We need a six-axis palletizing robot with a flat vacuum plate, for paper mills and packing halls. Their people still lift wrapped packs of board off a stack and onto the packing line by hand, two shifts a day, and backs are going. Packs run from 500 x 700 mm and 50 kg up to 800 x 1,200 mm, 180 mm thick and 120 kg. The pack centres are 2.4 m from the robot's axis, and the top of the pack can be anywhere from 0.9 to 1.8 m off the floor. Stack and line may be on different sides, so it has to turn at least 160° each way from straight ahead. I want six packs a minute with 120° between stack and line. Now and then a pack has to go past a guard on edge. A power cut must never drop one, and paper dust gets everywhere.

It bolts to a concrete pad 1 m square. The hall crane takes 2 tonnes, so the whole robot with its plate stays under that. Some customers will fit other grippers, so the tool face has to be ISO 9409-1-125-6-M10. The control cabinet is a separate job: it gives you 400 V drive outputs, 24 V and 5 V, and it must unplug from the robot. The hall has air at 6 bar.

We'd build about 60 a year and sell at a middle price, so cost matters, but not more than uptime. We're machine builders. At that number there's no money for permanent dies, and assembly is two fitters with a hoist, so anything heavy has to hang safely and go on from an open side.

The designer's answer:

**What a pack asks of the arm**

A 120 kg pack weighs 1,177 N. The arm also carries about 60 kg of tool. With the shoulder fully forward and the wrist as far out as it goes, the pack alone puts 1,177 N x 2.37 m = 2.8 kN m on the shoulder. With the arm's own weight I estimate 10.3 kN m there and 3.9 kN m at the elbow. Beyond the elbow every kilogram matters: at the wrist it costs the shoulder 23 N m.

**Reach, and why it stands on a pedestal**

The shoulder sits 330 mm ahead of the turning axis. The lower arm is 1,100 mm, and the wrist centre lies 1,290 out and 230 up from the elbow, which is 1,310 mm direct. With the lower arm 75° forward, the wrist reaches 330 + 1,063 + 1,310 = 2,703 mm.

The plate's sole hangs 509 mm under the wrist. For a pack top at 1.8 m the wrist must be at 2,309 mm. With the robot on the floor, its shoulder would be at 690 mm and the distance 2,628 mm, but the two links stretch to only 2,410. A 760 mm pedestal lifts the shoulder to 1,450 mm and cuts the distance to 2,241. A longer arm would also do it, but would load every drive. The pedestal is a 600 x 16 mm tube between 30 mm plates. A tipping moment of about 13 kN m stresses the tube to only 3 MPa. Its 780 mm foot fits the pad.

**Holding up the shoulder**

The shoulder motor gives 35 N m x 171 x 0.85 = 5.1 kN m, half of what is needed. There are three ways out:

- A drive of twice the size costs more and heats up just holding still.
- A counterweight 0.6 m behind the shoulder would need 5,700 / (9.81 x 0.6) = 970 kg, which breaks the 2 tonne limit.
- A spring balancer gives the same moment from a 270 mm can.

I take the springs. Three nested ones give 59 N/mm together. They pull with 11.6 kN when the arm is upright, almost through the shoulder axis, and with 24.5 kN at 75° forward. The lever there is 233 mm, so they give 5.7 kN m and leave about 4.6 to the drive.

**One-sided links**

The bought cycloidal reducers have their own angular-contact bearings, so each link can hang on one reducer face. A fork would need a second bearing line and would block the motor. Here the shoulder motor sits on the axis on one side of the turntable's upright, and the lower arm goes on from the other, straight off the hoist. The elbow repeats this with 161:1.

The turning motor rides on the turntable and drives a gear round a hollow centre, 150:1 in all. At 3,000 rpm that is 120°/s.

**Wrist motors behind the forearm**

Three 13 kg motors at the wrist would add about 39 x 9.81 x 1.29 = 490 N m to the elbow and to the shoulder, which has only about 250 to spare. They therefore sit at the elbow and drive three concentric shafts through the forearm. Mitre gears and two rows of spur gears carry the inner two round to the bend and flange axes.

The price is a crowded wrist and a long inner shaft. A 20 mm bar over about 0.9 m whirls near 3,000 rpm, and this one turns at up to 3,000 x 44/46 = 2,870. An oil-filled bush at mid-span halves the free length and raises the whirling speed about fourfold.

Roll and bend are rated at 1,000 N m and the flange at 600, limited by their reducers.

**A plate that tolerates small packs**

One open chamber would lose its vacuum beside a small pack. The plate has 77 cells of 60 mm in closed-cell foam, each behind a 1.2 mm orifice. At 0.2 bar they hold 77 x 2,827 mm² x 0.02 N/mm² = 4,350 N, 3.7 times the heaviest pack. A centred 500 x 700 pack covers 35 cells and holds with 1,980 N. The other 42 leak about 8 l/min each, 340 in all, which a 1,400 l/min ejector should carry. A mesh between two foam layers keeps dust out of the orifices, and the blow-off clears it. The ejector's supply valve is open without current.

**What sixty a year does to the pieces**

Sand castings need only patterns, and they suit the hollow shapes. Base, turntable, lower arm and elbow housing are ductile iron. Forearm, wrist body, tilt housing and vacuum chamber are A356, because they hang furthest out. Cast walls lean 1.2°, and most machined faces carry 3 mm of stock. Round flanges and shafts are turned. Cable boxes and clamps are laser-cut and folded sheet. Motors, reducers, mitre gears and bearings are bought.

**Cables and the hose**

Two power lines, two signal lines and air plug in at the back of the base. All five are 20 mm thick and rise through a 76 mm bore in the turning axis, with free length for its half turn. Two end in a junction box on the turntable. Three climb the lower arm to a box on the elbow. The 50 mm vacuum hose loops beside the wrist, which limits roll and flange to half a turn each way in service.

**Two fitters and a hoist**

The order is pedestal, base, turning reducer, turntable, shoulder, lower arm, elbow, forearm, wrist, wrist motors, balancer, elbow box, gripper, harness. Base, turntable, lower arm, elbow housing, balancer and vacuum chamber have threads for eye bolts. The spring pack is closed in a press and then holds itself; two jacking screws take its pull while the pin goes in or out. The gripper comes off whole with six screws.

In slings the gripper would have the wrist in the hoist's way. The vacuum chamber therefore has two M12 threads in one long side, level with the gripper's centre of mass, so that the gripper hangs on edge and goes on from the front. The tool flange is turned forward by hand before the wrist motors go on, whose brakes then hold it.

**Check against the brief**

- *Payload 120 kg:* to be tested. With the plate down, the shoulder is at about 90% of its rating at 75° forward and about 95% near 45°, where the springs help less. The elbow is at about 82%.
- *Reach 2.4 m:* met, 2.70 m.
- *Pack tops 0.9 to 1.8 m:* met. At 0.9 m the lower arm leans 57° forward and the forearm points 39° down, with the plate well clear of both. But the robot can't clear a pallet on the floor at that distance: the shoulder would have to pass its 75°.
- *Turning 160°:* met, 180° each way.
- *Six a minute:* to be tested. The foam holds a full pack sideways with about (4,350 - 1,177) x 0.5 = 1,590 N, or 13 m/s². Full acceleration and speed at full reach would exceed that, so the controller holds every loaded swing to 75°/s and 120°/s². At 2.4 m that is 4.1 m/s² inward and 5.0 along the path, 6.5 together, or half of what the foam holds. The loaded swing then takes 120 / 75 + 75 / 120 = 2.2 s. With the empty one of about 1.5 s and four arm moves of about 1 s, that leaves 2.3 s for gripping and for the catches.
- *Pack sizes:* grip met by area at both ends; leakage to be tested.
- *On edge:* missed until the catches are in, then to be tested, and in passing only. Without them friction alone holds the pack, and needs a coefficient of 1,177 / 4,350 = 0.27 before any acceleration. At 0.5 the margin is only 0.5 x 4,350 / 1,177 = 1.85, where vacuum lifting asks for 2, so the catches that a power cut calls for must bear the pack's lower edge too. The shoulder needs up to about 5.9 kN m, over its 5.1 rating but under its 12.7 peak. The brake holds 50 x 171 = 8.5 kN m. The bend axis is at its rating, and its 1 kN m takes the elbow up to about 4.9, just over its 4.75 rating but under its 11.9 peak.
- *Power cut:* missed for a long one. The pack holds while the hall's air lasts; once the compressor's tank is empty, open cells bleed the vacuum away. The plate needs catches that springs close under a lifted pack of any size and only air opens. Their weight has to be worked out: by estimate the shoulder can spare about 250 / 23 = 11 kg at the wrist, and any more must come off the plate. On edge 11 kg, some 0.6 m beyond the wrist, adds 0.06 kN m at the bend axis, 0.2 at the elbow and 0.3 at the shoulder: further over their ratings, but far under their peaks, which is 2.5 for the bend axis.
- *Two shifts:* to be tested. The springs are near their fatigue limit for two million full strokes, so they need inspection and a planned change. Six packs a minute for 16 hours, at two strokes each, make two million in 174 days. Most strokes are shorter than full, so the interval must be calculated before release, as must the life of reducers and gears.
- *Dust:* to be tested.
- *1 m pad:* met in size, 780 mm foot. But 13 kN m over half the pad's width needs 26 kN of weight, and robot and pack bring about 18. The pad's depth or its tie to the floor, and the anchors, have to be worked out.
- *2 tonnes:* 1.6 to 1.75 by estimate, to be weighed.
- *Tool face, cabinet plugs, 6 bar air:* met, with six M10 on a 125 mm circle round an 80 mm pilot, four plugs and an air coupling.
- *Two fitters and a hoist:* not shown for every piece. The 57 kg shoulder reducer and the 28 kg motors beside the arm go on sideways, and the model has no lifting point that holds them level; a sling or bracket has to be designed. The wrist goes on piece by piece, and its two castings, about 4 and 5 dm³ of aluminium at 2.7 kg each, weigh only 11 and 14 kg. The gripper hangs on edge from two eye bolts, clear of the wrist.
- *No permanent dies:* met.
- *Price:* not costed.

The model that follows doesn't have the catches. I won't release it until they are in and proven with the smallest and the heaviest pack.

design.py (build123d, millimetres) builds the pieces and their assembly, and ends with product, the parts list, where each made piece names the folder of its shop programs. Its other words: bodies: what moves as one, the first standing still; joins: how the copies of a body hold; joints: a tree, each at 0 in the pose drawn; loops: pins that close a linkage; couples: gears, screws, belts and cables; followers: pushed along until they touch; springs: their two ends; cables: drawn only; order: each copy with the way it comes from, and how far; show: about six seconds of the product at work; stands: false if it is held, hung or bolted down; mounted: what a wall, door or bench holds; pushed: stays until it is moved on; carries: the load of its use; yearly: how many are made in a year; spec: the ratings, loads, sizes and flows of such a product; turn: leaves its place by turning; drives: what moves each axis; tools: tool points with their payload. Part 1 of 6:

FILE: design.py
"""Six-axis palletizing arm on its pedestal. It carries a 60 kg vacuum plate, and on that up to 120 kg of paper board."""
import functools
import math
from collections import defaultdict, namedtuple
from contextlib import contextmanager

from build123d import *


# ---------------------------------------------------------------- axes and pose
PEDESTAL_H = 760
TABLE_H = 315  # foot to the output face of axis 1
SHOULDER_X, SHOULDER_H = 330, 690  # axis 2, from axis 1 and from the foot
ARM_L = 1100  # axis 2 to axis 3
FOREARM_UP, FOREARM_X = 230, 1290  # wrist centre, from axis 3
FLANGE_L = 235  # wrist centre to the tool flange
LEAN, TOOL_TILT, TOOL_TURN = 14.5, 4, -7  # lower arm back from upright; axis 6 forward from plumb; tool about axis 6
SHOULDER_RANGE, ELBOW_RANGE, OVERRUN = (-60, 75), (-130, 70), 1  # forward from upright; down from square; the stops are met this much further on
PAYLOAD = 120  # kg, on the suction plate
DRAFT_ANGLE = 1.2
DRAFT = math.tan(math.radians(DRAFT_ANGLE))
STOCK = 3  # on cast faces that are machined
LEAD = 0.5  # lead-in chamfer of seats, spigots and shaft ends
BREAK, ROUGH_BREAK = 0.4, 1  # cut edges that a hand meets are broken by this much: on milled, and on plasma-cut or cast outlines
PRESS = {15: 0.012, 20: 0.012, 25: 0.012, 35: 0.02, 55: 0.025, 100: 0.025, 125: 0.04}  # journals (k5, m5) are this much over their hubs and bearings
PIN_PRESS, DIAMOND_PRESS = 0.015, {6: 0.016, 8: 0.02, 10: 0.02, 12: 0.025, 16: 0.025}  # a pull dowel (m6) and a diamond pin (p6) are this much over their holes
SEAT_PRESS = 0.01  # seats of locating bearings (N7) are this much under their rings
SLIDE = 0.02  # play of floating bearing rings and of sliding shaft ends (H7/g6)
PUSH = 0.005  # play of gears and bearings that go on by hand and are clamped by an end screw (h5)
PLAY = 0.05  # spigots and running pins are this much under their bores
COVER_PLAY = 0.15  # and the large spigots of covers this much

# ---------------------------------------------------------------- screws and their patterns
Thread = namedtuple("Thread", "pitch core clear head socket")
METRIC = {3: Thread(0.5, 2.5, 3.4, 5.5, 2.5), 5: Thread(0.8, 4.2, 5.5, 8.5, 4), 6: Thread(1, 5, 6.6, 10, 5), 8: Thread(1.25, 6.8, 9, 13, 6),
          10: Thread(1.5, 8.5, 11, 16, 8), 12: Thread(1.75, 10.2, 13.5, 18, 10), 16: Thread(2, 14, 17.5, 24, 14), 20: Thread(2.5, 17.5, 22, 30, 17), 27: Thread(2, 25, 30, 40, 19)}
WASHER_D, WASHER_T = 20, 2  # captive, under the M10 heads that bear on aluminium: 180 MPa at 40 kN
DOWEL_L = {6: 12, 8: 20, 10: 20, 12: 28, 16: 40}
DIAMOND_LAND = {6: 1, 8: 1.2, 10: 1.5, 12: 1.8, 16: 2.4}  # a diamond pin takes up 0.15 or more either way in its distance from a pilot or round pin
EYE_BOLT_L = {12: 22, 16: 28, 20: 32}  # thread for the shank of a DIN 580 eye bolt
SMALL_WASHER = (5.3, 20, 2)
Pattern = namedtuple("Pattern", "size points")


def polar(r, angle):
    return r * math.cos(math.radians(angle)), r * math.sin(math.radians(angle))


def circle_of(size, d, count, start=0):
    return Pattern(size, [polar(d / 2, start + 360 * k / count) for k in range(count)])


def groups_of(size, d, middles, count, step):
    return Pattern(size, [polar(d / 2, a + step * (k - (count - 1) / 2)) for a in middles for k in range(count)])


def corners_of(size, x, y):
    return Pattern(size, [(i * x / 2, j * y / 2) for i in (-1, 1) for j in (-1, 1)])


def pair_of(size, x):
    return Pattern(size, [(-x / 2, 0), (x / 2, 0)])


def one_of(size, d=0, angle=0):
    return circle_of(size, d, 1, angle)


ONE_M5, ONE_M8 = one_of(5), one_of(8)

# ---------------------------------------------------------------- bought drive parts
Key = namedtuple("Key", "w h length in_shaft in_hub")  # DIN 6885 A
KEY_5, KEY_6, KEY_8, KEY_10 = Key(5, 5, 14, 3, 2.3), Key(6, 6, 20, 3.5, 2.8), Key(8, 7, 18, 4, 3.3), Key(10, 8, 32, 5, 3.3)
MITRE_KEY_5, LONG_KEY_5, LONG_KEY_8 = KEY_5._replace(length=16), KEY_5._replace(length=18), KEY_8._replace(length=25)
LOW_KEY_10 = Key(10, 6, 22, 3.7, 2.4)  # DIN 6885-3, in the 35 mm tubes
Bearing = namedtuple("Bearing", "bore d w grams")
BEARINGS = {"6902": Bearing(15, 28, 7, 16), "6202": Bearing(15, 35, 11, 45), "6302": Bearing(15, 42, 13, 82), "6305": Bearing(25, 62, 17, 230), "6207": Bearing(35, 72, 17, 290),
            "6307": Bearing(35, 80, 21, 460), "6811": Bearing(55, 72, 9, 83), "6011": Bearing(55, 90, 18, 390), "6820": Bearing(100, 125, 13, 310)}
SEALED = ("6011", "6207")  # their rubbing seals keep the grease of the elbow's spur gears out of the forearm and the roll tube
Circlip = namedtuple("Circlip", "t groove width back lug grams")  # DIN 472, by its bore
CIRCLIPS = {35: Circlip(1.5, 37, 1.6, 3.4, 5.4, 3.5), 62: Circlip(2, 65, 2.15, 5.5, 7.3, 11), 80: Circlip(2.5, 83.5, 2.65, 7, 8.5, 22), 90: Circlip(3, 93.5, 3.15, 7.6, 8.6, 31)}
TUBE_SEAL, ROLL_SEAL, BELL_SEAL, THROUGH_SEAL, SPINDLE_SEAL = (90, 130, 12), (38, 52, 7), (55, 72, 8), (20, 30, 7), (35, 55, 8)  # DIN 3760 A: shaft, bore, width
BUSH_BORE, BUSH_D, BUSH_L = 40, 44, 20  # ISO 3547
NEEDLE_D, TRUNNION_NEEDLE_W, EYE_NEEDLE_W = 50, 20, 30  # NK 40/20 and NK 40/30: 57 and 97 kN static, under 13 and 25 kN
PIVOT_SEAL = (BUSH_BORE, NEEDLE_D, 4)
SHIM_T, SHIMS = 2, {15: 21, 35: 45, 63: 80}  # DIN 988: bore and outside

Motor = namedtuple("Motor", "name square flange pilot bolts shaft reach key key_at frame brake encoder cap rating holds kg")
MAIN_MOTOR = Motor("Main motor", 180, 20, 114.3, circle_of(12, 200, 4, 45), 35, 79, KEY_10, 59, 225, 285, 335, 120, "5.5 kW, 35 N m rated, 88 N m peak, 17 A", 50, 28)
WRIST_MOTOR = Motor("Wrist motor", 130, 14, 110, circle_of(8, 145, 4, 45), 22, 58, KEY_6, 40, 170, 220, 260, 96, "2.3 kW, 15 N m rated, 38 N m peak, 7 A", 20, 13)
PILOT_H = 6  # a motor's pilot, and the shoulder of its shaft
POWER_PLUG, SIGNAL_PLUG, SOCKET_H = 23, 17, 12  # M23 and M17 sockets

# flange: diameter, and the depths of its two faces under the output face
Reducer = namedtuple("Reducer", "name flange top seat body length carrier case_bolts out_bolts dowel crank bore bore_l through key ratio torque kg")
TURN_GEAR = Reducer("Turn reducer", 480, 25, 55, 400, 125, 340, circle_of(16, 440, 16), groups_of(16, 300, (270, 90), 7, 17), one_of(16, 300, 180), 150, 125, 45, 96, KEY_10, 46, 4900, 96)
SHOULDER_GEAR = Reducer("Shoulder reducer", 370, 35, 60, 310, 110, 270, circle_of(12, 342, 18, 10), groups_of(16, 230, (60, 180, 300), 5, 15), one_of(16, 230), 60, 35, 60, 0, KEY_10, 171, 5400, 57)
ELBOW_GEAR = Reducer("Elbow reducer", 325, 38, 60, 270, 100, 230, circle_of(10, 298, 18, 10), groups_of(12, 196, (60, 180, 300), 6, 13), one_of(12, 196), 60, 35, 60, 0, KEY_10, 161, 4900, 42)
WRIST_GEAR = Reducer("Wrist reducer", 200, 28, 46, 165, 78, 140, circle_of(8, 182, 12, 15), circle_of(10, 116, 9), one_of(8, 116, 180), 70, 55, 30, 42, KEY_8, 61, 1000, 12)
FLANGE_GEAR = Reducer("Flange reducer", 183, 28, 44, 150, 70, 124, circle_of(8, 167, 8, 22.5), circle_of(10, 102, 6, 15), one_of(8, 102, 45), 36, 20, 32, 0, KEY_6, 71, 600, 9)
BEND_GEAR = WRIST_GEAR._replace(name="Bend reducer", ratio=81)
CARRIER_PROUD, REGISTER, CRANK_SUNK = 7, 5, 2  # the carrier stands out of its case, and sits so deep in its link

Gear = namedtuple("Gear", "module teeth start end")  # start, end: the face, along the piece's own axis
TURN_PINION, CENTRE_GEAR = Gear(3, 24, 44, 80), Gear(3, 80, 23, 53)
ROLL_PINION, ROLL_WHEEL = Gear(2, 34, 91, 109), Gear(2, 56, 191, 209)
BEND_PINION, BEND_WHEEL = Gear(2, 39, 47, 65), Gear(2, 51, 147, 165)
FLANGE_PINION, FLANGE_WHEEL = Gear(2, 44, 24, 42), Gear(2, 46, 124, 142)
BEND_SIDE, FLANGE_SIDE = Gear(2.5, 35, 148, 164), Gear(2.5, 35, 168, 184)  # three in a row each: 9 and 12 m/s at top speed
BACKLASH = 0.08
Mitre = namedtuple("Mitre", "module teeth face bore hub back key")  # back: from the apex
LARGE_MITRE, SMALL_MITRE = Mitre(2.5, 28, 11, 35, 48, 70, LOW_KEY_10), Mitre(2.5, 20, 11, 15, 27, 38, MITRE_KEY_5)


def centres(a, b):
    return a.module * (a.teeth + b.teeth) / 2


def tip(gear):
    return gear.module * (gear.teeth + 2)


def subtended(offset, r):
    return math.degrees(math.asin(offset / r))


def about_shoulder(r, angle):
    x, z = polar(r, angle)
    return SHOULDER_X + x, SHOULDER_Z + z


# ---------------------------------------------------------------- pedestal and base (z from the robot's foot)
COLUMN_D, COLUMN_WALL, PLATE_T = 600, 16, 30
TOP_X, TOP_Y, MANHOLE = 660, 700, 300
TOP_SKIM = 2  # the seats of the four feet are milled after welding
FOOT_D, ANCHORS = 780, circle_of(20, 700, 8, 22.5)
BASE_X, BASE_Y, PAD_H, BASE_GAP, BASE_WALL = 640, 670, 50, 8, 18
LOBE_SIDE, LOBE_FRONT, LOBE_H = 350, 320, 175
REAR_X, REAR_W, REAR_H = -510, 300, 208
DRUM_D, DRUM_FLOOR = 480, 175
BASE_BOLTS = Pattern(20, corners_of(20, 560, 430).points + corners_of(20, 500, 590).points)
BASE_DOWELS = Pattern(16, corners_of(16, 430, 470).points[::3])  # a round pin and a diamond pin
BASE_LIFTS = corners_of(20, 270, 584)  # for two bolt-on fork pockets or four DIN 580 eye bolts, which lift the whole arm
BASE_LUG_X, BASE_LUG_W, BASE_LUG_H = -310, 30, 245  # the stop of axis 1
TUBE_D, TUBE_BORE, TUBE_L, TUBE_FLANGE, TUBE_BOLTS = 90, 76, 245, 130, circle_of(6, 112, 4, 45)
SOCKET_PLATE, SOCKET_BOLTS = (260, 170, 3), corners_of(6, 236, 130)
SOCKET_D, POWER_SOCKET_D, SOCKET_BACK = 32, 50, 40
SOCKETS = {"power": (-64, 0, POWER_SOCKET_D), "table power": (64, -25, POWER_SOCKET_D), "signal": (0, -32, SOCKET_D), "table signal": (0, 16, SOCKET_D), "air": (64, 36, SOCKET_D)}
EARTH_SCREW, EARTH_LUG_T, EARTH_LUG_L, EARTH_WASHER = Pattern(6, [(-8, 54)]), 1.7, 18, (6.4, 11, 0.7)
CLAMP_HOLE = 9  # holes by which castings are screwed to the machine's table

# ---------------------------------------------------------------- turntable (z from the output face of axis 1)
SHOULDER_Z = SHOULDER_H - TABLE_H
TABLE_EDGE, TABLE_PARTING, TABLE_TOP, TABLE_PAD = 50, 62, 83, 100
TABLE_PLAN = [(0, 0, 290), (-350, -70, 60), (-255, -310, 38), (105, -310, 38)]  # outlines run round circles: x, y, radius; negative is hollow
TABLE_UNDER = [(0, 0, 258), (-290, -70, 50), (-210, -272, 34), (95, -275, 34)]
DOG_R, DOG, DOG_REACH, BUFFER = 240, (78, 88), 229, (70, 64, 50)  # the lower arm's stop dog, from its parting, and the buffer on each of its flanks: 2.5 kJ in 30 mm
NOSE_R, NOSE_ANGLE, NOSE_ROUND, UPRIGHT_R = 283, -45, 28, 195
BUFFER_REACH = DOG_REACH - BUFFER[1] / 2
STRIKE = DOG[1] / 2 - BUFFER_REACH * DRAFT + BUFFER[2]  # a buffer's face, from the dog's middle
NOSE_LAG, HOLLOW_LAG = subtended(STRIKE + NOSE_ROUND, NOSE_R), subtended(STRIKE - 20, UPRIGHT_R + 21)
DOG_FORWARD = NOSE_ANGLE + NOSE_LAG
DOG_ANGLE = DOG_FORWARD + SHOULDER_RANGE[1] + OVERRUN
DOG_BACK = DOG_ANGLE - SHOULDER_RANGE[0] + OVERRUN
FRONT_NOSE = [(*about_shoulder(NOSE_R, NOSE_ANGLE), NOSE_ROUND), (*about_shoulder(UPRIGHT_R + 21, DOG_FORWARD - HOLLOW_LAG), -20)]
REAR_NOSE = [(*about_shoulder(UPRIGHT_R + 21, DOG_BACK + HOLLOW_LAG), -20), (*about_shoulder(NOSE_R, DOG_BACK + NOSE_LAG), NOSE_ROUND), (*about_shoulder(UPRIGHT_R + 81, 168), -80)]
UPRIGHT = [(105, 62, 18), (245, 25, 20), *FRONT_NOSE, (SHOULDER_X, SHOULDER_Z, UPRIGHT_R), *REAR_NOSE, (SHOULDER_X, SHOULDER_Z, UPRIGHT_R), (90, 128, -45)]
UPRIGHT_RECESS = [(170, 190, 22), (175, 118, 22), (370, 116, 22), (480, 172, 18), (466, 200, 18), (SHOULDER_X, SHOULDER_Z, -200)]
RECESS_DEPTH = 26  # from the near face only; it leaves a wall of 54
# Two gussets brace the upright's far side against the starts and stops of axis 1: x from and to, y of the toe, z of the top
GUSSETS = [(180, 214, 180, 480), (266, 298, 56, 232)]
TABLE_LIFTS = Pattern(16, [(143, 220), (-315, -8), (175, -216)])  # for DIN 580 eye bolts, in the solid rim
SHOULDER_MOTOR_Y, SHOULDER_PAD, TURN_MOTOR_ANGLE, GEAR_ROOM_D = -25, (246, 184), 150, 256
RIB_Y, RIB_T, RIB_SIDE = -345, 38, [(-272, 70), (42, 70), (36, 176), (-266, 124)]
POST_X, POST_D, POST_END = 272, 40, -102
POST_PIVOT_Z, POST_PIVOT, POST_SWING, POST_BOSS = 45, (20, 70), 20, (68, 124)  # the post swings aside, so that axis 1 is stopped just past a half turn each way
PIVOT_PAD_W, PIVOT_PAD_H, PIVOT_PAD_T = 28, 46, 1  # the milled seat of the pivot's keeper washer

# ---------------------------------------------------------------- balancer (z along its rod, from the trunnions)
TRUNNION_X, TRUNNION_Z, BALANCER_Y = -320, 360, -225
CHEEK_GAP, CHEEK_T, CHEEK_R = 143.5, 30, 62  # each cheek's inner face, from the balancer's middle
CHEEK = [(-262, 92, 14), (128, 172, 14), (85, 245, -30), (22, 262, 16), (TRUNNION_X, TRUNNION_Z, CHEEK_R), (-335, 165, -55)]
CHEEK_FACE = [(-258, 140, 12), (118, 180, 12), (85, 245, -32), (22, 262, 14), (TRUNNION_X, TRUNNION_Z, CHEEK_R - 2), (-335, 175, -57)]
CHEEK_RIDGE, CHEEK_RIDGE_ANGLE, CHEEK_FACET = (-270, 110), 22, 7  # under this ridge the face falls back toward the table
CHEEK_BOLTS = Pattern(16, [(-242 + 80 * k, 112 + 14 * k) for k in range(4)])
CHEEK_DOWELS = Pattern(16, [((x0 + x1) / 2, (z0 + z1) / 2) for (x0, z0), (x1, z1) in (CHEEK_BOLTS.points[:2], CHEEK_BOLTS.points[2:])])
CHEEK_DOWEL_L = 40
CAN_D, CAN_BORE, CAN_FRONT, CAN_REAR, CAN_SEAT, CAN_HOLE = 270, 224, 265, -285, 230, 70
CAN_SEAT_END, CAN_LIFT_Z, CAN_LIFT_SIZE = -238, 35, 12  # the can is bored as far as the piston goes; a plugged thread for an eye bolt lies over the centre of mass
HEAD_T, HEAD_SPIGOT_L, HEAD_NOSE, HEAD_BOLTS = 22, 6, 330, circle_of(10, 250, 8, 22.5)
HEAD_PLAY = 0.15  # of the head's spigot (e8) in the can
JACKS = pair_of(12, 96)  # vents; two screws in them hold the piston while the balancer is pinned in or taken out
SPRING_SEAT, SPRING_STEP, SPRING_ROOM, PISTON_T, PISTON_FROM_PIN = CAN_FRONT - HEAD_SPIGOT_L, 8, 4, 20, 630
BAND_W, BAND_T, PISTON_VENTS, PISTON_VENT_D = 10, 1.5, circle_of(0, 68, 6), 12  # the groove of the piston's guide band, and the holes by which air passes
Spring = namedtuple("Spring", "wire d coils free")
# 59 N/mm together: 11.6 kN with the arm upright, 24.5 kN and 5,700 N m at full stretch.
# Hot-coiled, shot-peened and preset, with ground ends (EN 13906-1). The middle one is wound left-handed
SPRINGS = OUTER_SPRING, MIDDLE_SPRING, INNER_SPRING = Spring(21, 220, 8.75, 690), Spring(16, 166, 11, 680), Spring(12.5, 122, 13.5, 570)
ROD_D = BUSH_BORE - 0.1  # as ground; its hard chrome brings it to f7 for the wrapped bushes
ROD_THREAD, ROD_ROOT, ROD_FLATS, EYE_R, EYE_W, EYE_L, EYE_RELIEF = 27, 2, 36, 42, 40, 80, 6
PIN_FLANGE, PIN_FLANGE_T, PIN_BOLTS, TRUNNION_L, LUG_PIN_L = 76, 8, circle_of(8, 60, 4, 45), 54, 100
PIN_D, NIPPLE_ROOM, GREASE_WAY = BUSH_BORE - 0.01, (18, 11), 6  # the pins are case-hardened and ground (h5), and each has a sunk grease nipple

# ---------------------------------------------------------------- lower arm (z along it, from axis 2)
ARM_NEAR, ARM_PARTING, ARM_FAR, ARM_WALL, ARM_EDGE = -305, -275, -170, 14, 14
LUG_X, LUG_R = -235, 52
ARM_OUTLINE = [(0, 0, 190), (4160, 560, -4000), (0, ARM_L, 175), (-590, 765, -500), (-330, 245, -210)]
LUG_OUTLINE = [*ARM_OUTLINE, (LUG_X, 0, LUG_R), (-215, -125, -50)]
STOP_R, STOP_ANGLE, STOP_D, STOP_L, STOP_LUG_D = 200, -57, 70, 34, 50  # the stop of axis 3, from that axis
STOP_PIN, STOP_DEEP, STOP_GRIP, STOP_BOLT, STOP_BOSS = 40, 40, 54, one_of(10), (124, 57)
STOP_X, STOP_DROP = polar(STOP_R, STOP_ANGLE)
ARM_ROOM = [(-92, 180, 20), (0, 0, -178), (128, 158, 20), (128, 260, 28), (4160, 560, -4014), (132, ARM_L - 138, 20), (0, ARM_L, -166), (-81, ARM_L - 170, 20), (-590, 765, -514)]
ARM_WINDOWS, ARM_WINDOW_D, ARM_MIDDLE = (330, 555, 780), 70, 35
HubPockets = namedtuple("HubPockets", "z r rib angle face floor gear")  # three pockets between ribs; angle: of the first rib
SHOULDER_HUB = HubPockets(0, 160, 54, 77, ARM_FAR, 35, SHOULDER_GEAR)
ELBOW_HUB = HubPockets(ARM_L, 148, 44, 90, -190, 30, ELBOW_GEAR)
BUFFER_GRIP = 10

# ---------------------------------------------------------------- elbow housing (from axis 3)
CASE_REAR, CASE_FRONT, CASE_TOP, CASE_W, CASE_WALL, CASE_PARTING = 100, 245, 360, 260, 22, -100
ELBOW_DISC_R, ELBOW_MOTOR_Y, WHEEL_WAY = 168, -68, 120
WRIST_MOTOR_ANGLES = {"roll": 138.2, "bend": 41.8, "flange": -53}  # about the forearm, from +y
HATCH_AT, HATCH_D, HATCH, HATCH_BOLTS = (172, -5), 76, (112, 112, 2), corners_of(5, 88, 88)
GLAND_AT = (-45, 0)

# ---------------------------------------------------------------- forearm (z from its root) and wrist (from the wrist centre)
ROLL_FACE, WRIST_BACK, CROSS_X = -309, -283, -175
FOREARM_L = FOREARM_X + ROLL_FACE - WRIST_GEAR.seat - CASE_FRONT
ROOT_D, ROOT_T, ROOT_LAND, SPIGOT_L, ROOT_BOLTS = 214, 20, 164, 8, circle_of(10, 188, 10, 18)
TUBE_ROOT_D, TUBE_END_D, BELL_D = 134, 142, 246
ROOT_BEARING_Z, BELL_FLOOR, BELL_WALL = 1, FOREARM_L - 44, 16  # the wall shuts off the grease of axis 4
FOREARM_BOSSES, BOSS_H, HOLDER_Z, HOLDER_H = (140, 325, 548), 90, 505, 122
WRIST_FLANGE_D, WRIST_FLANGE_T, WRIST_BOLTS = 208, 14, groups_of(10, 176, (180,), 8, 36)
WRIST_DOWELS = pair_of(12, 176)
BRIDGE = [(CROSS_X, 0, 49), (-215, 0, 56)]
SIDE_CASE, SIDE_RIM, SIDE_FLOOR, SIDE_FACE, SIDE_COVER_T = [(0, 0, 105), (CROSS_X, 0, 105)], 12, 146, 186, 16
SIDE_BOLTS = Pattern(6, [(x + CROSS_X * (x < 0), y) for x, y in groups_of(6, 198, (0, 180), 3, 70).points] + [(CROSS_X / 2, 99), (CROSS_X / 2, -99)])
SIDE_DOWELS, IDLER_SEAT = Pattern(6, [(0, 99), (CROSS_X, -99)]), 9
BEND_FACE, DRUM_R, BARREL_R, TILT_ROOM, TILT_FLOOR = 55, 106, 92, 160, 32
CAP_D, CAP_Y, CAP_T, CAP_SPIGOT, CAP_BOLTS = 244, -118, 21, 166, circle_of(6, 196, 6)
CAP_RIM_T, CAP_CROWN, CAP_DISC, CAP_DISC_T = 15, 178, 130, 2
DRUM_RING, BARREL_LUG, BARREL_LUG_AT = (114, 30), (30, 26), (96, -55, -147)  # the step behind the cap's flange; the lug for the zero mark of axis 6
FLANGE_D, FLANGE_T, GUARD_D = 190, 20, 194
TOOL_BOLTS, TOOL_PILOT, TOOL_SPIGOT, TOOL_STEP, TOOL_PIN = circle_of(10, 125, 6, 30), 80, 160, 8, 10  # ISO 9409-1-125-6-M10
TOOL_PIN_X = 62.5

# ---------------------------------------------------------------- vacuum tool
ADAPTER_D, ADAPTER_H, ADAPTER_RIM, ADAPTER_RIM_T = 160, 76, 252, 16
ADAPTER_BOLTS, ADAPTER_DOWEL = circle_of(10, 226, 6), one_of(10, 226, 30)  # from above: the gripper comes off as a whole
CHAMBER_X, CHAMBER_Y, CHAMBER_H, CHAMBER_WALL, CHAMBER_ROOF, CHAMBER_RIM, CHAMBER_RIM_T = 356, 600, 174, 12, 16, 26, 10
CHAMBER_BOLTS = Pattern(8, [(i * 192, y) for i in (-1, 1) for y in (-262.5, -157.5, -52.5, 52.5, 157.5, 262.5)] + corners_of(8, 105, 628).points)  # between the cells
HOSE_PORT, SWITCH_PORT, HOSE_D = (110, 245), (-110, 245), 50
CHAMBER_LIFTS, CHAMBER_LIFT_X, CHAMBER_LIFT_Z = pair_of(12, 210), 198, 32  # for two DIN 580 eye bolts, level with the gripper's centre of mass: it hangs on edge
CHAMBER_LIFT_W, CHAMBER_LIFT_TOP = 42, 51  # their bosses stand on the rim, between its screws
PLATE_X, PLATE_Y, TOOL_PLATE_T, FOAM_T = 770, 1200, 15, 3
SCREEN_T = 0.5
ORIFICE_T, ORIFICE_D = 1, 1.2  # an open cell lets in 8 l/min at 0.2 bar of vacuum, and half of them 310 l/min
GASKET_T, GASKET_SET = 2, 1.6  # as cut and as squeezed
CHANNELS, CHANNEL_PITCH, CHANNEL_W, CHANNEL_DEPTH, CELLS, CELL_D = 7, 105, 12, 4, 11, 60  # 77 cells hold 4,350 N at 0.2 bar of vacuum

# ---------------------------------------------------------------- sheet metal
SHEET_T, LIP, LID_LIP = 2, 26, 14
LID_GASKET_T, LID_GASKET_SET = 3, 2  # as cut and as squeezed
Case = namedtuple("Case", "x y h")
ELBOW_BOX, TABLE_BOX, BRAKE_BOX = Case(396, 260, 138), Case(250, 170, 120), Case(150, 170, 84)
ELBOW_BOX_X, TABLE_BOX_AT, BRAKE_BOX_X = 178, (-20, 185, 550), -400
ELBOW_BOX_BOLTS, TABLE_BOX_BOLTS, BRAKE_BOX_BOLTS = corners_of(6, 80, 170), Pattern(5, [(15, -3), (105, -3), (105, 45)]), corners_of(6, 116, 100)
STAND_X, STAND_Y, STAND_W, STAND_T, STAND_LEG, STAND_BOLTS = 40, 255, 120, 5, 85, pair_of(10, 80)
Hat = namedtuple("Hat", "inner high wide long flare", defaults=(0,))  # flare: a lip at each end of the top, bent away from the trunks
FLARE_ANGLE = 45
CLAMP, BRIDGE_CLAMP, HARNESS_COVER = Hat(70, 21.5, 130, 30), Hat(80, 21.5, 216, 60, 10), Hat(96, 28, 152, 290)
CLAMPS_AT, BRIDGE_AT, COVER_AT = [(48, 310), (14, 865)], (10, 955), (ARM_MIDDLE, 555)
BOARD, BOARD_BOLTS, BOARD_TERMINALS_Y, STANDOFF_H = (130, 90, 1.6), Pattern(3, [*corners_of(3, 120, 60).points, (-28, -30), (28, -30)]), -38, 12
BUTTON_D, BUTTON_L, BUTTON_STEP, BUTTON_Z = 12, 23, 20, 56  # brake release, in the far wall of the brake box
BUTTON_HEADERS = [((k - 2.5) * 12, 10) for k in range(6)]  # on the board
LOCK_D, LOCK_L, LOCK_AT, LOCK_HEADER = 19, 32, (-40, 32), (-47.5, 8)  # the key switch that arms the buttons
HOLDER_AT, HOLDER_PEGS = (50, 34), [(-2.75, -6), (-49.23, 6)]  # the backup cell's AA holder
TRUNK_D, LEAD_D, WIRE_D, GROMMET = 20, 10, 4, 6  # cables; a grommet's hole is this much over its cable

# ---------------------------------------------------------------- M32 cable gland and DIN 71412 grease nipple
CABLE_GLAND_D = 32  # entry thread, major diameter
CABLE_GLAND_TL = 10  # length of the entry thread, from the hexagon
CABLE_GLAND_RING = 1  # sealing ring under the hexagon, squeezed
CABLE_GLAND_S = 36  # spanner size of body and dome nut
CABLE_GLAND_H = 35  # height above the panel, tightened
CABLE_GLAND_HEX = 8.4  # top of the body's hexagon above the panel
CABLE_GLAND_NECK = 31.2  # neck inside the dome nut
CABLE_GLAND_SEAL = 26.2  # outside of the seal
CABLE_GLAND_CMAX = 21  # thickest cable
CABLE_GLAND_NS = 41  # spanner size of the locknut
CABLE_GLAND_NT = 7  # thickness of the locknut
CABLE_GLAND_PANEL = 2  # panel between sealing ring and locknut, as drawn
GREASE_NIPPLE_D = 10  # thread, major diameter
GREASE_NIPPLE_DEEP = 5.5  # length of the thread
GREASE_NIPPLE_AF = 11  # hexagon, across flats
GREASE_NIPPLE_BODY = 3  # height of the hexagon
GREASE_NIPPLE_ANGLE = 0  # the head's lean from the thread's axis
GREASE_NIPPLE_Z = 3  # height at which the head's axis leaves the thread's
GREASE_NIPPLE_OUT = 0  # along the head's axis to its foot
GREASE_NIPPLE_HEAD = 6.5  # diameter of the head's bead, which the coupler grips


# ================================================================ places
WAYS = {"+X": (1, 0, 0), "-X": (-1, 0, 0), "+Y": (0, 1, 0), "-Y": (0, -1, 0), "+Z": (0, 0, 1), "-Z": (0, 0, -1)}


def on(way, x=0, y=0, z=0, turn=0):
    """A place on a face that looks that way. Its own x is X, or Y on faces that look along X."""
    return Plane((x, y, z), (0, 1, 0) if "X" in way else (1, 0, 0), WAYS[way]).location * Rot(0, 0, turn)


def radial(at, r, angle, z=0):
    """A place on a cylinder about that place's z, looking outward."""
    return at * Rot(0, 0, angle) * on("+X", r, 0, z)


def up(at, h):
    return at * Pos(0, 0, h)


def point(at, x=0, y=0, z=0):
    return Vector(x, y, z).transform(Matrix(at.wrapped.Transformation()))


def way_of(at, x=0, y=0, z=1):
    return point(at, x, y, z) - point(at)


def spots(at, pattern):
    return [at * Pos(x, y) for x, y in pattern.points]


OVER = Rot(180, 0, 0)
FOOT = Pos(0, 0, PEDESTAL_H)
TABLE = up(FOOT, TABLE_H)
ARM = TABLE * Pos(SHOULDER_X, 0, SHOULDER_Z) * Rot(0, -LEAN, 0)
ELBOW = Pos(point(ARM, z=ARM_L))
WRIST = ELBOW * Pos(FOREARM_X, 0, FOREARM_UP)
TILT = WRIST * Rot(0, -TOOL_TILT, 0)
TOOL = up(TILT, -FLANGE_L) * Rot(0, 0, TOOL_TURN)
TRUNNION, LUG_PIN = point(TABLE, TRUNNION_X, BALANCER_Y, TRUNNION_Z), point(ARM, LUG_X, BALANCER_Y)
BALANCER = Plane(TRUNNION, Vector(0, 1, 0).cross(LUG_PIN - TRUNNION), LUG_PIN - TRUNNION).location
PIN_Z = (LUG_PIN - TRUNNION).length
PISTON_Z = PIN_Z - PISTON_FROM_PIN


# ================================================================ outlines and bodies
def outline(circles, inset=0):
    """A face whose edge runs anticlockwise round the circles, on their common tangents."""
    rounds = [(Vector(x, y), r - inset) for x, y, r in circles]
    runs = []
    for (a, ra), (b, rb) in zip(rounds, rounds[1:] + rounds[:1]):
        normal = (b - a).normalized().rotate(Axis.Z, -math.degrees(math.acos((ra - rb) / (b - a).length)))
        runs.append((a + normal * ra, b + normal * rb))
    with BuildSketch() as sketch:
        with BuildLine():
            for (p, q), (after, _) in zip(runs, runs[1:] + runs[:1]):
                Line(p, q)
                TangentArc(q, after, tangent=q - p)
        make_face()
    return sketch.face()


def oblong(x0, x1, y0, y1, r):
    return [(x0 + r, y0 + r, r), (x1 - r, y0 + r, r), (x1 - r, y1 - r, r), (x0 + r, y1 - r, r)]


def centred(x, y, r):
    return oblong(-x / 2, x / 2, -y / 2, y / 2, r)


def layered(at, circles, levels):
    """A body lofted through insets of one outline; levels are (height, inset) or (height, inset, edge radius)."""
    with BuildPart() as body:
        loft([Pos(0, 0, level[0]) * outline(circles, level[1]) for level in levels], ruled=True)
        for height, _, radius in (level for level in levels if len(level) > 2):
            fillet(body.edges().filter_by_position(Axis.Z, height - 0.01, height + 0.01), radius)
    return at * body.part


def drafted(at, circles, above, below=0, edge=0, under=0):
    """A body that is widest at `at` and leans in both ways; edge and under round its two ends."""
    def end(h, r):
        return [(h, abs(h) * DRAFT, r)[:3 if r else 2]] if h else []
    return layered(at, circles, [*end(-below, under), (0, 0), *end(above, edge)])


def blended(section):
    """Corners (r, z) or (r, z, radius) as a run of (r, z, radius of the arc that ends there; positive turns left)."""
    run = []
    for before, corner, after in zip(section[-1:] + section[:-1], section, section[1:] + section[:1]):
        if len(corner) == 2:
            run.append((*corner, 0))
            continue
        c = Vector(corner[:2])
        a, b = (c - Vector(before[:2])).normalized(), (Vector(after[:2]) - c).normalized()
        reach = corner[2] * math.tan(math.radians(a.get_angle(b)) / 2)
        p, q = c - a * reach, c + b * reach
        run += [(p.X, p.Y, 0), (q.X, q.Y, math.copysign(corner[2], a.cross(b).Z))]
    return run


def profile(section):
    run = blended(section)
    with BuildSketch() as sketch:
        with BuildLine():
            for p, q in zip(run[-1:] + run[:-1], run):
                RadiusArc(p[:2], q[:2], -q[2]) if q[2] else Line(p[:2], q[:2])
        make_face()
    return sketch.face()


def turned(section, at=Location()):
    with BuildPart() as body:
        revolve(Plane.XZ * profile(section), Axis.Z)
    return at * body.part


def stairs(steps):
    """The corners of a list that reads z, diameter, z, diameter, ..., z."""
    return [(d / 2, z) for z0, d, z1 in zip(steps[::2], steps[1::2], steps[2::2]) for z in (z0, z1)]


def chamfered(corners, lead=LEAD):
    section = []
    for before, corner, after in zip(corners[-1:] + corners[:-1], corners, corners[1:] + corners[:1]):
        a, b = (Vector(corner[:2]) - Vector(before[:2])).normalized(), (Vector(after[:2]) - Vector(corner[:2])).normalized()
        sharp = lead and corner[0] and len(corner) == 2 and a.cross(b).Z > 0.5
        section += [(corner[0] - lead * a.X, corner[1] - lead * a.Y), (corner[0] + lead * b.X, corner[1] + lead * b.Y)] if sharp else [corner]
    return section


def stepped(outside, inside=(), lead=LEAD):
    """The half section of a round piece, with its edges chamfered."""
    return chamfered(stairs(outside) + stairs(inside or (outside[0], 0, outside[-1]))[::-1], lead)


def boss(at, d, high, sunk=2):
    """A round cast pad along the pull."""
    return turned([(0, -sunk), (d / 2 + (high + sunk) * 2 * DRAFT, -sunk), (d / 2, high), (0, high)], at)


def plug_core(at, d, deep, seat=20):
    """A round core along the pull, with its print above the face."""
    return turned([(0, -deep), (d / 2 - deep * DRAFT, -deep), (d / 2, -1), (d / 2 - 2, seat), (0, seat)], at)


def lying_core(at, d, start, end):
    """A round core across the pull; its ends are coned for draft."""
    return turned([(0, start - d * DRAFT), (d / 2, start), (d / 2, end), (0, end + d * DRAFT)], at)


def ridge(at, r, stock=STOCK):
    """Cuts the form that is being built back to the stock over a face, with draft both ways from the parting; the place's y is the pull."""
    extrude(at * on("+X") * profile([(-r, stock), (0, stock + r * DRAFT), (r, stock), (r, 20), (-r, 20)]), 400, both=True, mode=Mode.SUBTRACT)


# ================================================================ machined features; each lies under its place, against that place's z
Bore = namedtuple("Bore", "at d depth open fit island", defaults=(0, False, 0))  # open: the hole that is there before; island: a spigot that stays
Flat = namedtuple("Flat", "at x y depth corner", defaults=(10,))
Hole = namedtuple("Hole", "at d depth tap thread pitch ream", defaults=(0, 0, 0, False))
Slot = namedtuple("Slot", "at length w depth")
Groove = namedtuple("Groove", "at d depth bore")
Mouth = namedtuple("Mouth", "at d")  # the lead-in of a bore that is cut from its other end
Rim = namedtuple("Rim", "at d")  # the broken edge of a round cast pad that is faced
POINT = 0.3  # a drill's point, in diameters


def facing(at, d, open=0, stock=STOCK + 1, island=0):
    return [Bore(up(at, stock), d, stock, open, False, island)]


def flat(at, x, y, stock=STOCK + 1, corner=10):
    return [Flat(up(at, stock), x, y, stock, corner)]


def seat(at, d, depth, open=0):
    return [Bore(at, d, depth, open, True)]


def circlip_groove(at, size):
    """at: the face of the bearing that the circlip holds, looking out of the seat."""
    clip = CIRCLIPS[bore := BEARINGS[size].d]
    return [Groove(up(at, clip.width), clip.groove, clip.width, bore)]


def cord(d):
    return 3 if d > 250 else 2


def sealed_seat(at, d, depth, open=0):
    """A pilot bore with the recess for its O-ring, squeezed by a fifth."""
    return [Bore(at, d + 2.5 * cord(d), 0.8 * cord(d), open), Bore(up(at, -0.8 * cord(d)), d, depth - 0.8 * cord(d), open, True)]


def tapped(at, pattern, depth):
    t = METRIC[pattern.size]
    return [Hole(p, t.core, depth + 2 * t.pitch, pattern.size, depth, t.pitch) for p in spots(at, pattern)]


def cleared(at, pattern, depth, sink=0, washers=False):
    """Clearance holes under the heads' face, which is sunk or spot-faced from `sink` above."""
    t = METRIC[pattern.size]
    return [Bore(up(p, sink), (WASHER_D if washers else t.head) + 2, sink) for p in spots(at, pattern) if sink] + [Hole(p, t.clear, depth + 1) for p in spots(at, pattern)]


def reamed(at, pattern, depth):
    return [Hole(p, pattern.size, depth, ream=True) for p in spots(at, pattern)]


def dowel_holes(at, pattern, above=False):
    """at: the joint's face. The holes lie in the piece under it, or in the one above."""
    return [Hole(p * OVER if above else p, pattern.size, DOWEL_L[pattern.size] / 2 + 2, ream=True) for p in spots(at, pattern)]


def gauge_hole(at):
    """There is one on each side of every joint. The axis is at zero when the two-pin mastering gauge goes into both"""
    return reamed(at, one_of(6), 10)


def hat_bolts(hat):
    return corners_of(6, hat.wide - 22, hat.long - 40) if hat.long > 100 else pair_of(6, hat.wide - 22)


def grease_port(at, depth):
    return [Hole(at, 9, depth, 10, 11, 1)]


def keyseat(d, z, key):
    return [Slot(on("+X", d / 2 + 1, 0, z, 90), key.length, key.w, key.in_shaft + 1)]


def lifting_threads(at, pattern):
    return tapped(at, pattern, EYE_BOLT_L[pattern.size])


def reducer_seat(at, gear, open):
    deep = gear.length - gear.seat + 1
    return sealed_seat(at, gear.body, deep, open) + tapped(at, gear.case_bolts, gear.case_bolts.size + 13)


def motor_seat(at, motor, deep, thread):
    return sealed_seat(at, motor.pilot, deep, motor.pilot - 12) + tapped(at, motor.bolts, thread)


@functools.cache
def cutter(kind, sizes):
    cut = kind(None, *sizes)
    if kind is Hole:
        thread = [(cut.d / 2, -cut.thread), (cut.tap / 2, -cut.thread)] if cut.tap else []
        return turned([(0, -cut.depth - POINT * cut.d), (cut.d / 2, -cut.depth), *thread, ((cut.tap or cut.d) / 2, 1), (0, 1)])
    if kind is Bore:
        r, inner = cut.d / 2, cut.island / 2
        return turned([(inner, -cut.depth), (r, -cut.depth), *([(r, -LEAD), (r + LEAD, 0)] if cut.fit else [(r, 0)]), (inner, 0)])
    if kind is Mouth:
        return turned([(0, -2 * LEAD), (cut.d / 2 - LEAD, -2 * LEAD), (cut.d / 2 + LEAD, 0), (0, 0)])
    if kind is Rim:
        return turned([(cut.d / 2 + 0.5, -ROUGH_BREAK - 0.5), (cut.d / 2 + 0.5, 0.5), (cut.d / 2 - ROUGH_BREAK - 0.5, 0.5)])
    if kind is Groove:
        return turned(stepped((-cut.depth, cut.d, 0), lead=0))
    with BuildPart() as pocket:
        with BuildSketch():
            RectangleRounded(cut.x, cut.y, cut.corner) if kind is Flat else SlotOverall(cut.length, cut.w)
        extrude(amount=-cut.depth)
    return pocket.part


def machine(cuts):
    """Takes faces, bores, slots and holes out of the piece that is being built."""
    if cuts:
        add([cut.at * cutter(type(cut), cut[1:]) for cut in cuts], mode=Mode.SUBTRACT, clean=False)


def hub_keyway(bore, key, start, end):
    with Locations((0, 0, start)):
        Box(bore / 2 + key.in_hub, key.w, end - start, align=(Align.MIN, Align.CENTER, Align.MIN), mode=Mode.SUBTRACT)


def rod(d, start, end, mode=Mode.ADD):
    with Locations((0, 0, (start + end) / 2)):
        Cylinder(d / 2, abs(end - start), mode=mode)


# ================================================================ pedestal
COLUMN_L = PEDESTAL_H + TOP_SKIM - 2 * PLATE_T
PADS = [(i * (BASE_X + LOBE_SIDE - 20) / 4, j * (BASE_Y + LOBE_FRONT - 30) / 4) for i in (-1, 1) for j in (-1, 1)]
PAD_X, PAD_Y = (BASE_X - LOBE_SIDE) / 2 + 14, (BASE_Y - LOBE_FRONT) / 2 + 19
PEDESTAL_FOOT_CUTS = cleared(on("+Z", z=PLATE_T), ANCHORS, PLATE_T)
PEDESTAL_CLAMPS = [Hole(at, CLAMP_HOLE, PLATE_T + 1) for at in spots(on("+Z", z=PLATE_T), circle_of(0, 500, 4))]
TOP_SEAT, PAD_SEAT = on("+Z", z=PLATE_T - TOP_SKIM), (PAD_X + 40, PAD_Y + 50)
PEDESTAL_TOP_CUTS = [*[cut for x, y in PADS for cut in flat(TOP_SEAT * Pos(x, y), *PAD_SEAT, TOP_SKIM + 1)],
                     *tapped(TOP_SEAT, BASE_BOLTS, PLATE_T + 6), *reamed(TOP_SEAT, BASE_DOWELS, DOWEL_L[BASE_DOWELS.size] / 2)]


def pedestal_foot_blank():
    with BuildSketch() as blank:
        Circle(FOOT_D / 2)
        Circle(MANHOLE / 2, mode=Mode.SUBTRACT)
    return blank.face()


def pedestal_top_blank():
    with BuildSketch() as blank:
        RectangleRounded(TOP_X, TOP_Y, 10)
        Circle(MANHOLE / 2, mode=Mode.SUBTRACT)
    return blank.face()


def make_pedestal_foot():
    with BuildPart() as foot:
        extrude(pedestal_foot_blank(), PLATE_T)
        chamfer(foot.edges().group_by(Axis.Z)[-1], ROUGH_BREAK)
        machine(PEDESTAL_CLAMPS + PEDESTAL_FOOT_CUTS)
    return foot.part


def make_pedestal_column():
    with BuildPart() as column:
        with BuildSketch():
            Circle(COLUMN_D / 2)
            Circle(COLUMN_D / 2 - COLUMN_WALL, mode=Mode.SUBTRACT)
        extrude(amount=COLUMN_L)
    return column.part


def make_pedestal_top():
    with BuildPart() as top:
        extrude(pedestal_top_blank(), PLATE_T)
        chamfer(top.edges().group_by(Axis.Z)[0], ROUGH_BREAK)
        chamfer(top.edges().group_by(Axis.Z)[-1], TOP_SKIM + ROUGH_BREAK)
        machine(PEDESTAL_CLAMPS + PEDESTAL_TOP_CUTS)
        for x, y in PADS:
            extrude(Pos(x, y, PLATE_T - BREAK) * outline(centred(*PAD_SEAT, 10)), 2 * BREAK, taper=-45, mode=Mode.SUBTRACT)
    return top.part


# ================================================================ base
BASE_SEAT = on("+Z", z=TABLE_H - TURN_GEAR.seat, turn=TURN_MOTOR_ANGLE)
BASE_PARTING = on("+Z", z=BASE_GAP)
SOCKET_FACE = Pos(REAR_X, 0, BASE_GAP) * Rot(0, DRAFT_ANGLE, 0) * on("-X", z=SOCKET_PLATE[1] / 2 + 4)
# Through the brake box's floor, each to its terminal on the board: x there, its socket
BRAKE_WIRING = {"24 V": (-45, "signal", 210), "brakes 1 and 2": (-14, "table signal", 180), "brakes 3 to 6": (9, "signal", 250),
                "backup 1 and 2": (35, "table signal", 220), "backup 3 to 6": (53, "signal", 290)}
BRAKE_LEADS = [(x, -66) for x, _, _ in BRAKE_WIRING.values()]
BASE_DRAIN = radial(on("+Z"), DRUM_D / 2 + 1.5, 135, DRUM_FLOOR + 9)
BASE_CLAMPS = [Hole(on("+Z", x, y, LOBE_H), CLAMP_HOLE, 24) for x, y in corners_of(0, 200, 560).points]
BASE_CUTS = [
    *[cut for x, y in PADS for cut in flat(on("-Z", x, y), PAD_X + 110, PAD_Y + 10, corner=25)],
    *facing(BASE_SEAT, DRUM_D + 10, TURN_GEAR.body - 12),
    *reducer_seat(BASE_SEAT, TURN_GEAR, TURN_GEAR.body - 12),
    *facing(on("+Z", z=DRUM_FLOOR), TUBE_FLANGE + 4),
    *sealed_seat(on("+Z", z=DRUM_FLOOR), TUBE_D, 22),
    *tapped(on("+Z", z=DRUM_FLOOR), TUBE_BOLTS, 12),
    *[cut for at in spots(on("+Z", z=PAD_H), BASE_BOLTS) for cut in facing(at, 44)],
    *cleared(on("+Z", z=PAD_H), BASE_BOLTS, PAD_H),
    *tapped(on("+Z", BRAKE_BOX_X, 0, REAR_H), BRAKE_BOX_BOLTS, 12),
    *[Hole(on("+Z", BRAKE_BOX_X + x, y, REAR_H), 16, 22) for x, y in BRAKE_LEADS],
    *tapped(SOCKET_FACE, SOCKET_BOLTS, 12),
    *dowel_holes(on("+Z"), BASE_DOWELS, above=True),
    *grease_port(BASE_DRAIN, 56),
    *lifting_threads(on("+Z", z=LOBE_H), BASE_LIFTS),
    *gauge_hole(on("+Y", 0, DRUM_D / 2, BASE_LUG_H)),
]


@functools.cache
def base_form():
    top = TABLE_H - TURN_GEAR.seat + STOCK
    bore = TURN_GEAR.body / 2 - STOCK
    with BuildPart() as form:
        add(drafted(BASE_PARTING, centred(LOBE_SIDE, BASE_Y, 30), LOBE_H - BASE_GAP, edge=10))
        add(drafted(BASE_PARTING, oblong(0, BASE_X / 2, -LOBE_FRONT / 2, LOBE_FRONT / 2, 16), LOBE_H - BASE_GAP - 4, edge=6))
        add(drafted(BASE_PARTING, oblong(REAR_X, -150, -REAR_W / 2, REAR_W / 2, 16), REAR_H - BASE_GAP, edge=8))
        add(turned([(0, 150), (DRUM_D / 2 - 20, 150), (DRUM_D / 2 - 20, BASE_GAP), (DRUM_D / 2 + 6, BASE_GAP), (DRUM_D / 2, top), (0, top)]))
        add(drafted(on("+Z", z=REAR_H - 2), oblong(BASE_LUG_X, 10 - DRUM_D / 2, -BASE_LUG_W / 2, BASE_LUG_W / 2, 6), BASE_LUG_H - REAR_H + 2, edge=3))
        for x, y in PADS:
            add(drafted(on("+Z", x, y, BASE_GAP), centred(PAD_X, PAD_Y, 14), PAD_H + STOCK - BASE_GAP, BASE_GAP + STOCK, edge=5))
        add(turned([(0, DRUM_FLOOR + STOCK), (bore - 3, DRUM_FLOOR + STOCK, 8), (bore, top + 1), (0, top + 1)]), mode=Mode.SUBTRACT)
    return form.part


@functools.cache
def base_cores():
    wall, high = BASE_WALL, LOBE_H - BASE_GAP - 20
    with BuildPart() as core:
        add(drafted(BASE_PARTING, centred(LOBE_SIDE - 2 * wall, BASE_Y - 2 * wall, 20), high, 40, edge=10))
        add(drafted(BASE_PARTING, oblong(-260, BASE_X / 2 - wall, wall + 2 - REAR_W / 2, REAR_W / 2 - wall - 2, 20), high - 4, 38, edge=10))
        add(drafted(BASE_PARTING, oblong(REAR_X + wall, -DRUM_D / 2, wall - REAR_W / 2, REAR_W / 2 - wall, 20), REAR_H - BASE_GAP - wall, 36, edge=10))
        add(drafted(BASE_PARTING, oblong(REAR_X - 40, REAR_X + 60, -104, 104, 20), 150, 34, edge=10))
        add([drafted(on("-Z", x, y, LOBE_H), centred(60, 60, 20), 54, edge=6) for x, y in BASE_LIFTS.points], mode=Mode.SUBTRACT)
    return [core.part]


def make_base():
    with BuildPart() as base:
        add(base_form())
        add(base_cores(), mode=Mode.SUBTRACT)
        machine(BASE_CLAMPS + BASE_CUTS)
    return base.part


TUBE_MOUTH = 4  # both mouths are rounded for the trunks

CABLE_TUBE_SECTION = chamfered([*stairs((-15, TUBE_D - PLAY, 0, TUBE_FLANGE, 6, TUBE_D, TUBE_L)), (TUBE_BORE / 2, TUBE_L, TUBE_MOUTH), (TUBE_BORE / 2, -15, TUBE_MOUTH)], 1)
CABLE_TUBE_CUTS = cleared(on("+Z", z=6), TUBE_BOLTS, 6)


def make_cable_tube():
    with BuildPart() as tube:
        revolve(Plane.XZ * profile(CABLE_TUBE_SECTION), Axis.Z)
        machine(CABLE_TUBE_CUTS)
    return tube.part


# ================================================================ turntable
TURN_MOTOR_SEAT = Rot(0, 0, TURN_MOTOR_ANGLE) * Pos(centres(TURN_PINION, CENTRE_GEAR), 0, TABLE_PAD)
SHOULDER_SEAT = on("-Y", SHOULDER_X, ARM_FAR + SHOULDER_GEAR.seat, SHOULDER_Z, SHOULDER_HUB.angle + LEAN)
SHOULDER_MOTOR_SEAT = on("+Y", SHOULDER_X, SHOULDER_MOTOR_Y, SHOULDER_Z, 270)
UPRIGHT_NEAR, UPRIGHT_FAR = ARM_FAR + SHOULDER_GEAR.seat + 2, SHOULDER_MOTOR_Y - 3
FAR_CHEEK_IN = on("-Y", TRUNNION_X, BALANCER_Y + CHEEK_GAP, TRUNNION_Z)
FAR_CHEEK_OUT = on("+Y", TRUNNION_X, BALANCER_Y + CHEEK_GAP + CHEEK_T, TRUNNION_Z)
POST_SEAT = on("-Z", POST_X, 0, -REGISTER)
POST_WAY = round(2 * (POST_PIVOT_Z + REGISTER) * math.tan(math.radians(POST_SWING)) + POST_D / math.cos(math.radians(POST_SWING)))
PIVOT_FACE = POST_X + POST_BOSS[0] / 2 + PIVOT_PAD_T
PIVOT_MOUTH = on("+X", PIVOT_FACE, 0, POST_PIVOT_Z)
PIVOT_KEEPER = PIVOT_MOUTH * Pos(0, -16)
STAND_SEAT = on("+Z", STAND_X, STAND_Y - 45, TABLE_TOP)
TRUNKS_X = 88
TABLE_CLAMP_SEAT = on("+Z", TRUNKS_X, -240, TABLE_TOP)
TABLE_HEADS = on("+Z", z=70, turn=TURN_MOTOR_ANGLE)
GEAR_ROOM_H, CENTRE_BEARING_Z = 59, 62
CENTRE_CORE, CENTRE_BORE, CENTRE_PAD = 117, BEARINGS["6820"].d + PLAY, 150
CARRIER_PAD, SHOULDER_BOSS = 356, SHOULDER_GEAR.flange + 4
SHOULDER_FLOOR, MOTOR_SEAL_DEPTH = up(SHOULDER_SEAT, SHOULDER_GEAR.seat - SHOULDER_GEAR.length - 1), 0.8 * cord(MAIN_MOTOR.pilot)
TABLE_PORTS = [on("+Z", 45, 85, TABLE_PAD), SHOULDER_MOTOR_SEAT * Pos(112, 0), SHOULDER_MOTOR_SEAT * Pos(-112, 0)]
TURNTABLE_CLAMPS = [*[Hole(on("+Z", *polar(208, a), TABLE_TOP), CLAMP_HOLE, 30) for a in (45, 110, 250)],
                    *[Hole(on("-Y", x, -95, z), CLAMP_HOLE, 56) for x, z in ((-340, 135), (-260, 135), (-350, 280), (-280, 280))],
                    *[Hole(on("-Y", x, UPRIGHT_NEAR + RECESS_DEPTH, 135), CLAMP_HOLE, UPRIGHT_FAR - UPRIGHT_NEAR - RECESS_DEPTH + 1) for x in (320, 390)]]
TURNTABLE_CUTS = [
    *facing(on("-Z", z=-REGISTER), 372, GEAR_ROOM_D),
    *seat(on("-Z", z=-REGISTER), TURN_GEAR.carrier, REGISTER, GEAR_ROOM_D),
    *seat(on("-Z", z=GEAR_ROOM_H), CENTRE_BORE, TABLE_PAD - TUBE_SEAL[2] - GEAR_ROOM_H + 1, CENTRE_CORE - 4),  # in one set-up with the carrier's pilot
    *dowel_holes(on("+Z", turn=TURN_MOTOR_ANGLE), TURN_GEAR.dowel, above=True),
    *flat(POST_SEAT, POST_BOSS[0] + 4, POST_BOSS[1] + 4),
    Flat(POST_SEAT, POST_D + 0.5, POST_WAY, REGISTER + POST_PIVOT_Z + 0.7 * POST_D),
    Flat(POST_SEAT * Pos(PIVOT_FACE - POST_X + 11, 0), 22, PIVOT_PAD_W + 22, REGISTER + TABLE_PARTING + 2),  # the cutter's flank faces the pivot's pad
    *reamed(PIVOT_MOUTH, one_of(POST_PIVOT[0]), POST_PIVOT[1] + 2),
    *tapped(PIVOT_KEEPER, ONE_M5, 18),
    *facing(on("+Z", z=TABLE_PAD), CENTRE_PAD + 6, CENTRE_CORE - 4),
    *facing(TABLE_PORTS[0], 36),
    *flat(TURN_MOTOR_SEAT, 200, 200),
    *seat(on("+Z", z=TABLE_PAD), TUBE_SEAL[1], TUBE_SEAL[2], CENTRE_CORE - 4),
    *motor_seat(TURN_MOTOR_SEAT, MAIN_MOTOR, 12, 24),
    *cleared(TABLE_HEADS, TURN_GEAR.out_bolts, 70, TABLE_PAD - 70),
    *tapped(STAND_SEAT, STAND_BOLTS, 27),
    *tapped(TABLE_CLAMP_SEAT, hat_bolts(CLAMP), 13),
    *lifting_threads(on("+Z", z=TABLE_TOP), TABLE_LIFTS),
    *facing(SHOULDER_SEAT, SHOULDER_GEAR.flange + 10, SHOULDER_GEAR.body - 12),
    *reducer_seat(SHOULDER_SEAT, SHOULDER_GEAR, SHOULDER_GEAR.body - 12),
    *seat(SHOULDER_FLOOR, MAIN_MOTOR.pilot, round(SHOULDER_MOTOR_Y - point(SHOULDER_FLOOR).Y), MAIN_MOTOR.pilot - 12),  # in one set-up with the reducer's pilot
    *flat(on("-Y", -70, RIB_Y, 112), 470, 160, corner=25),
    *tapped(on("-Y", y=RIB_Y), CHEEK_BOLTS, 26),
    *reamed(on("-Y", y=RIB_Y), CHEEK_DOWELS, CHEEK_DOWEL_L / 2 + 2),
    *flat(FAR_CHEEK_IN * Pos(0, 28), 260, 140, 6, 25),
    *flat(SHOULDER_MOTOR_SEAT, SHOULDER_PAD[0] + 4, SHOULDER_PAD[1] + 4),
    Bore(SHOULDER_MOTOR_SEAT, MAIN_MOTOR.pilot + 2.5 * cord(MAIN_MOTOR.pilot), MOTOR_SEAL_DEPTH, MAIN_MOTOR.pilot - 12),
    Mouth(up(SHOULDER_MOTOR_SEAT, -MOTOR_SEAL_DEPTH), MAIN_MOTOR.pilot),
    *tapped(SHOULDER_MOTOR_SEAT, MAIN_MOTOR.bolts, 23),
    *facing(FAR_CHEEK_OUT, PIN_FLANGE + 2, stock=5),
    *seat(FAR_CHEEK_OUT, BUSH_BORE, CHEEK_T + 1),
    *tapped(FAR_CHEEK_OUT, PIN_BOLTS, 16),
    *[cut for at in TABLE_PORTS for cut in grease_port(at, 42)],
    *gauge_hole(on("+Y", 0, TABLE_PLAN[0][2], TABLE_PARTING + 8)),
    *gauge_hole(on("+X", SHOULDER_X + UPRIGHT_R, UPRIGHT_NEAR + 12, SHOULDER_Z)),
    Rim(SHOULDER_SEAT, SHOULDER_BOSS), Rim(on("-Z", z=-REGISTER), CARRIER_PAD),
]


def gusset(start, end, toe, top):
    root, sole = UPRIGHT_FAR - 10, TABLE_TOP - 5
    lean = (top - sole) * DRAFT
    with BuildPart() as web:
        extrude(on("+X", start) * profile([(root, sole), (toe, sole), (toe - 2, TABLE_TOP + 16, 10), (UPRIGHT_FAR - 2, top), (root, top)]), end - start)
        extrude(on("-Y") * profile([(start, sole), (end, sole), (end - lean, top), (start + lean, top)]), 200, both=True, mode=Mode.INTERSECT)
    return web.part
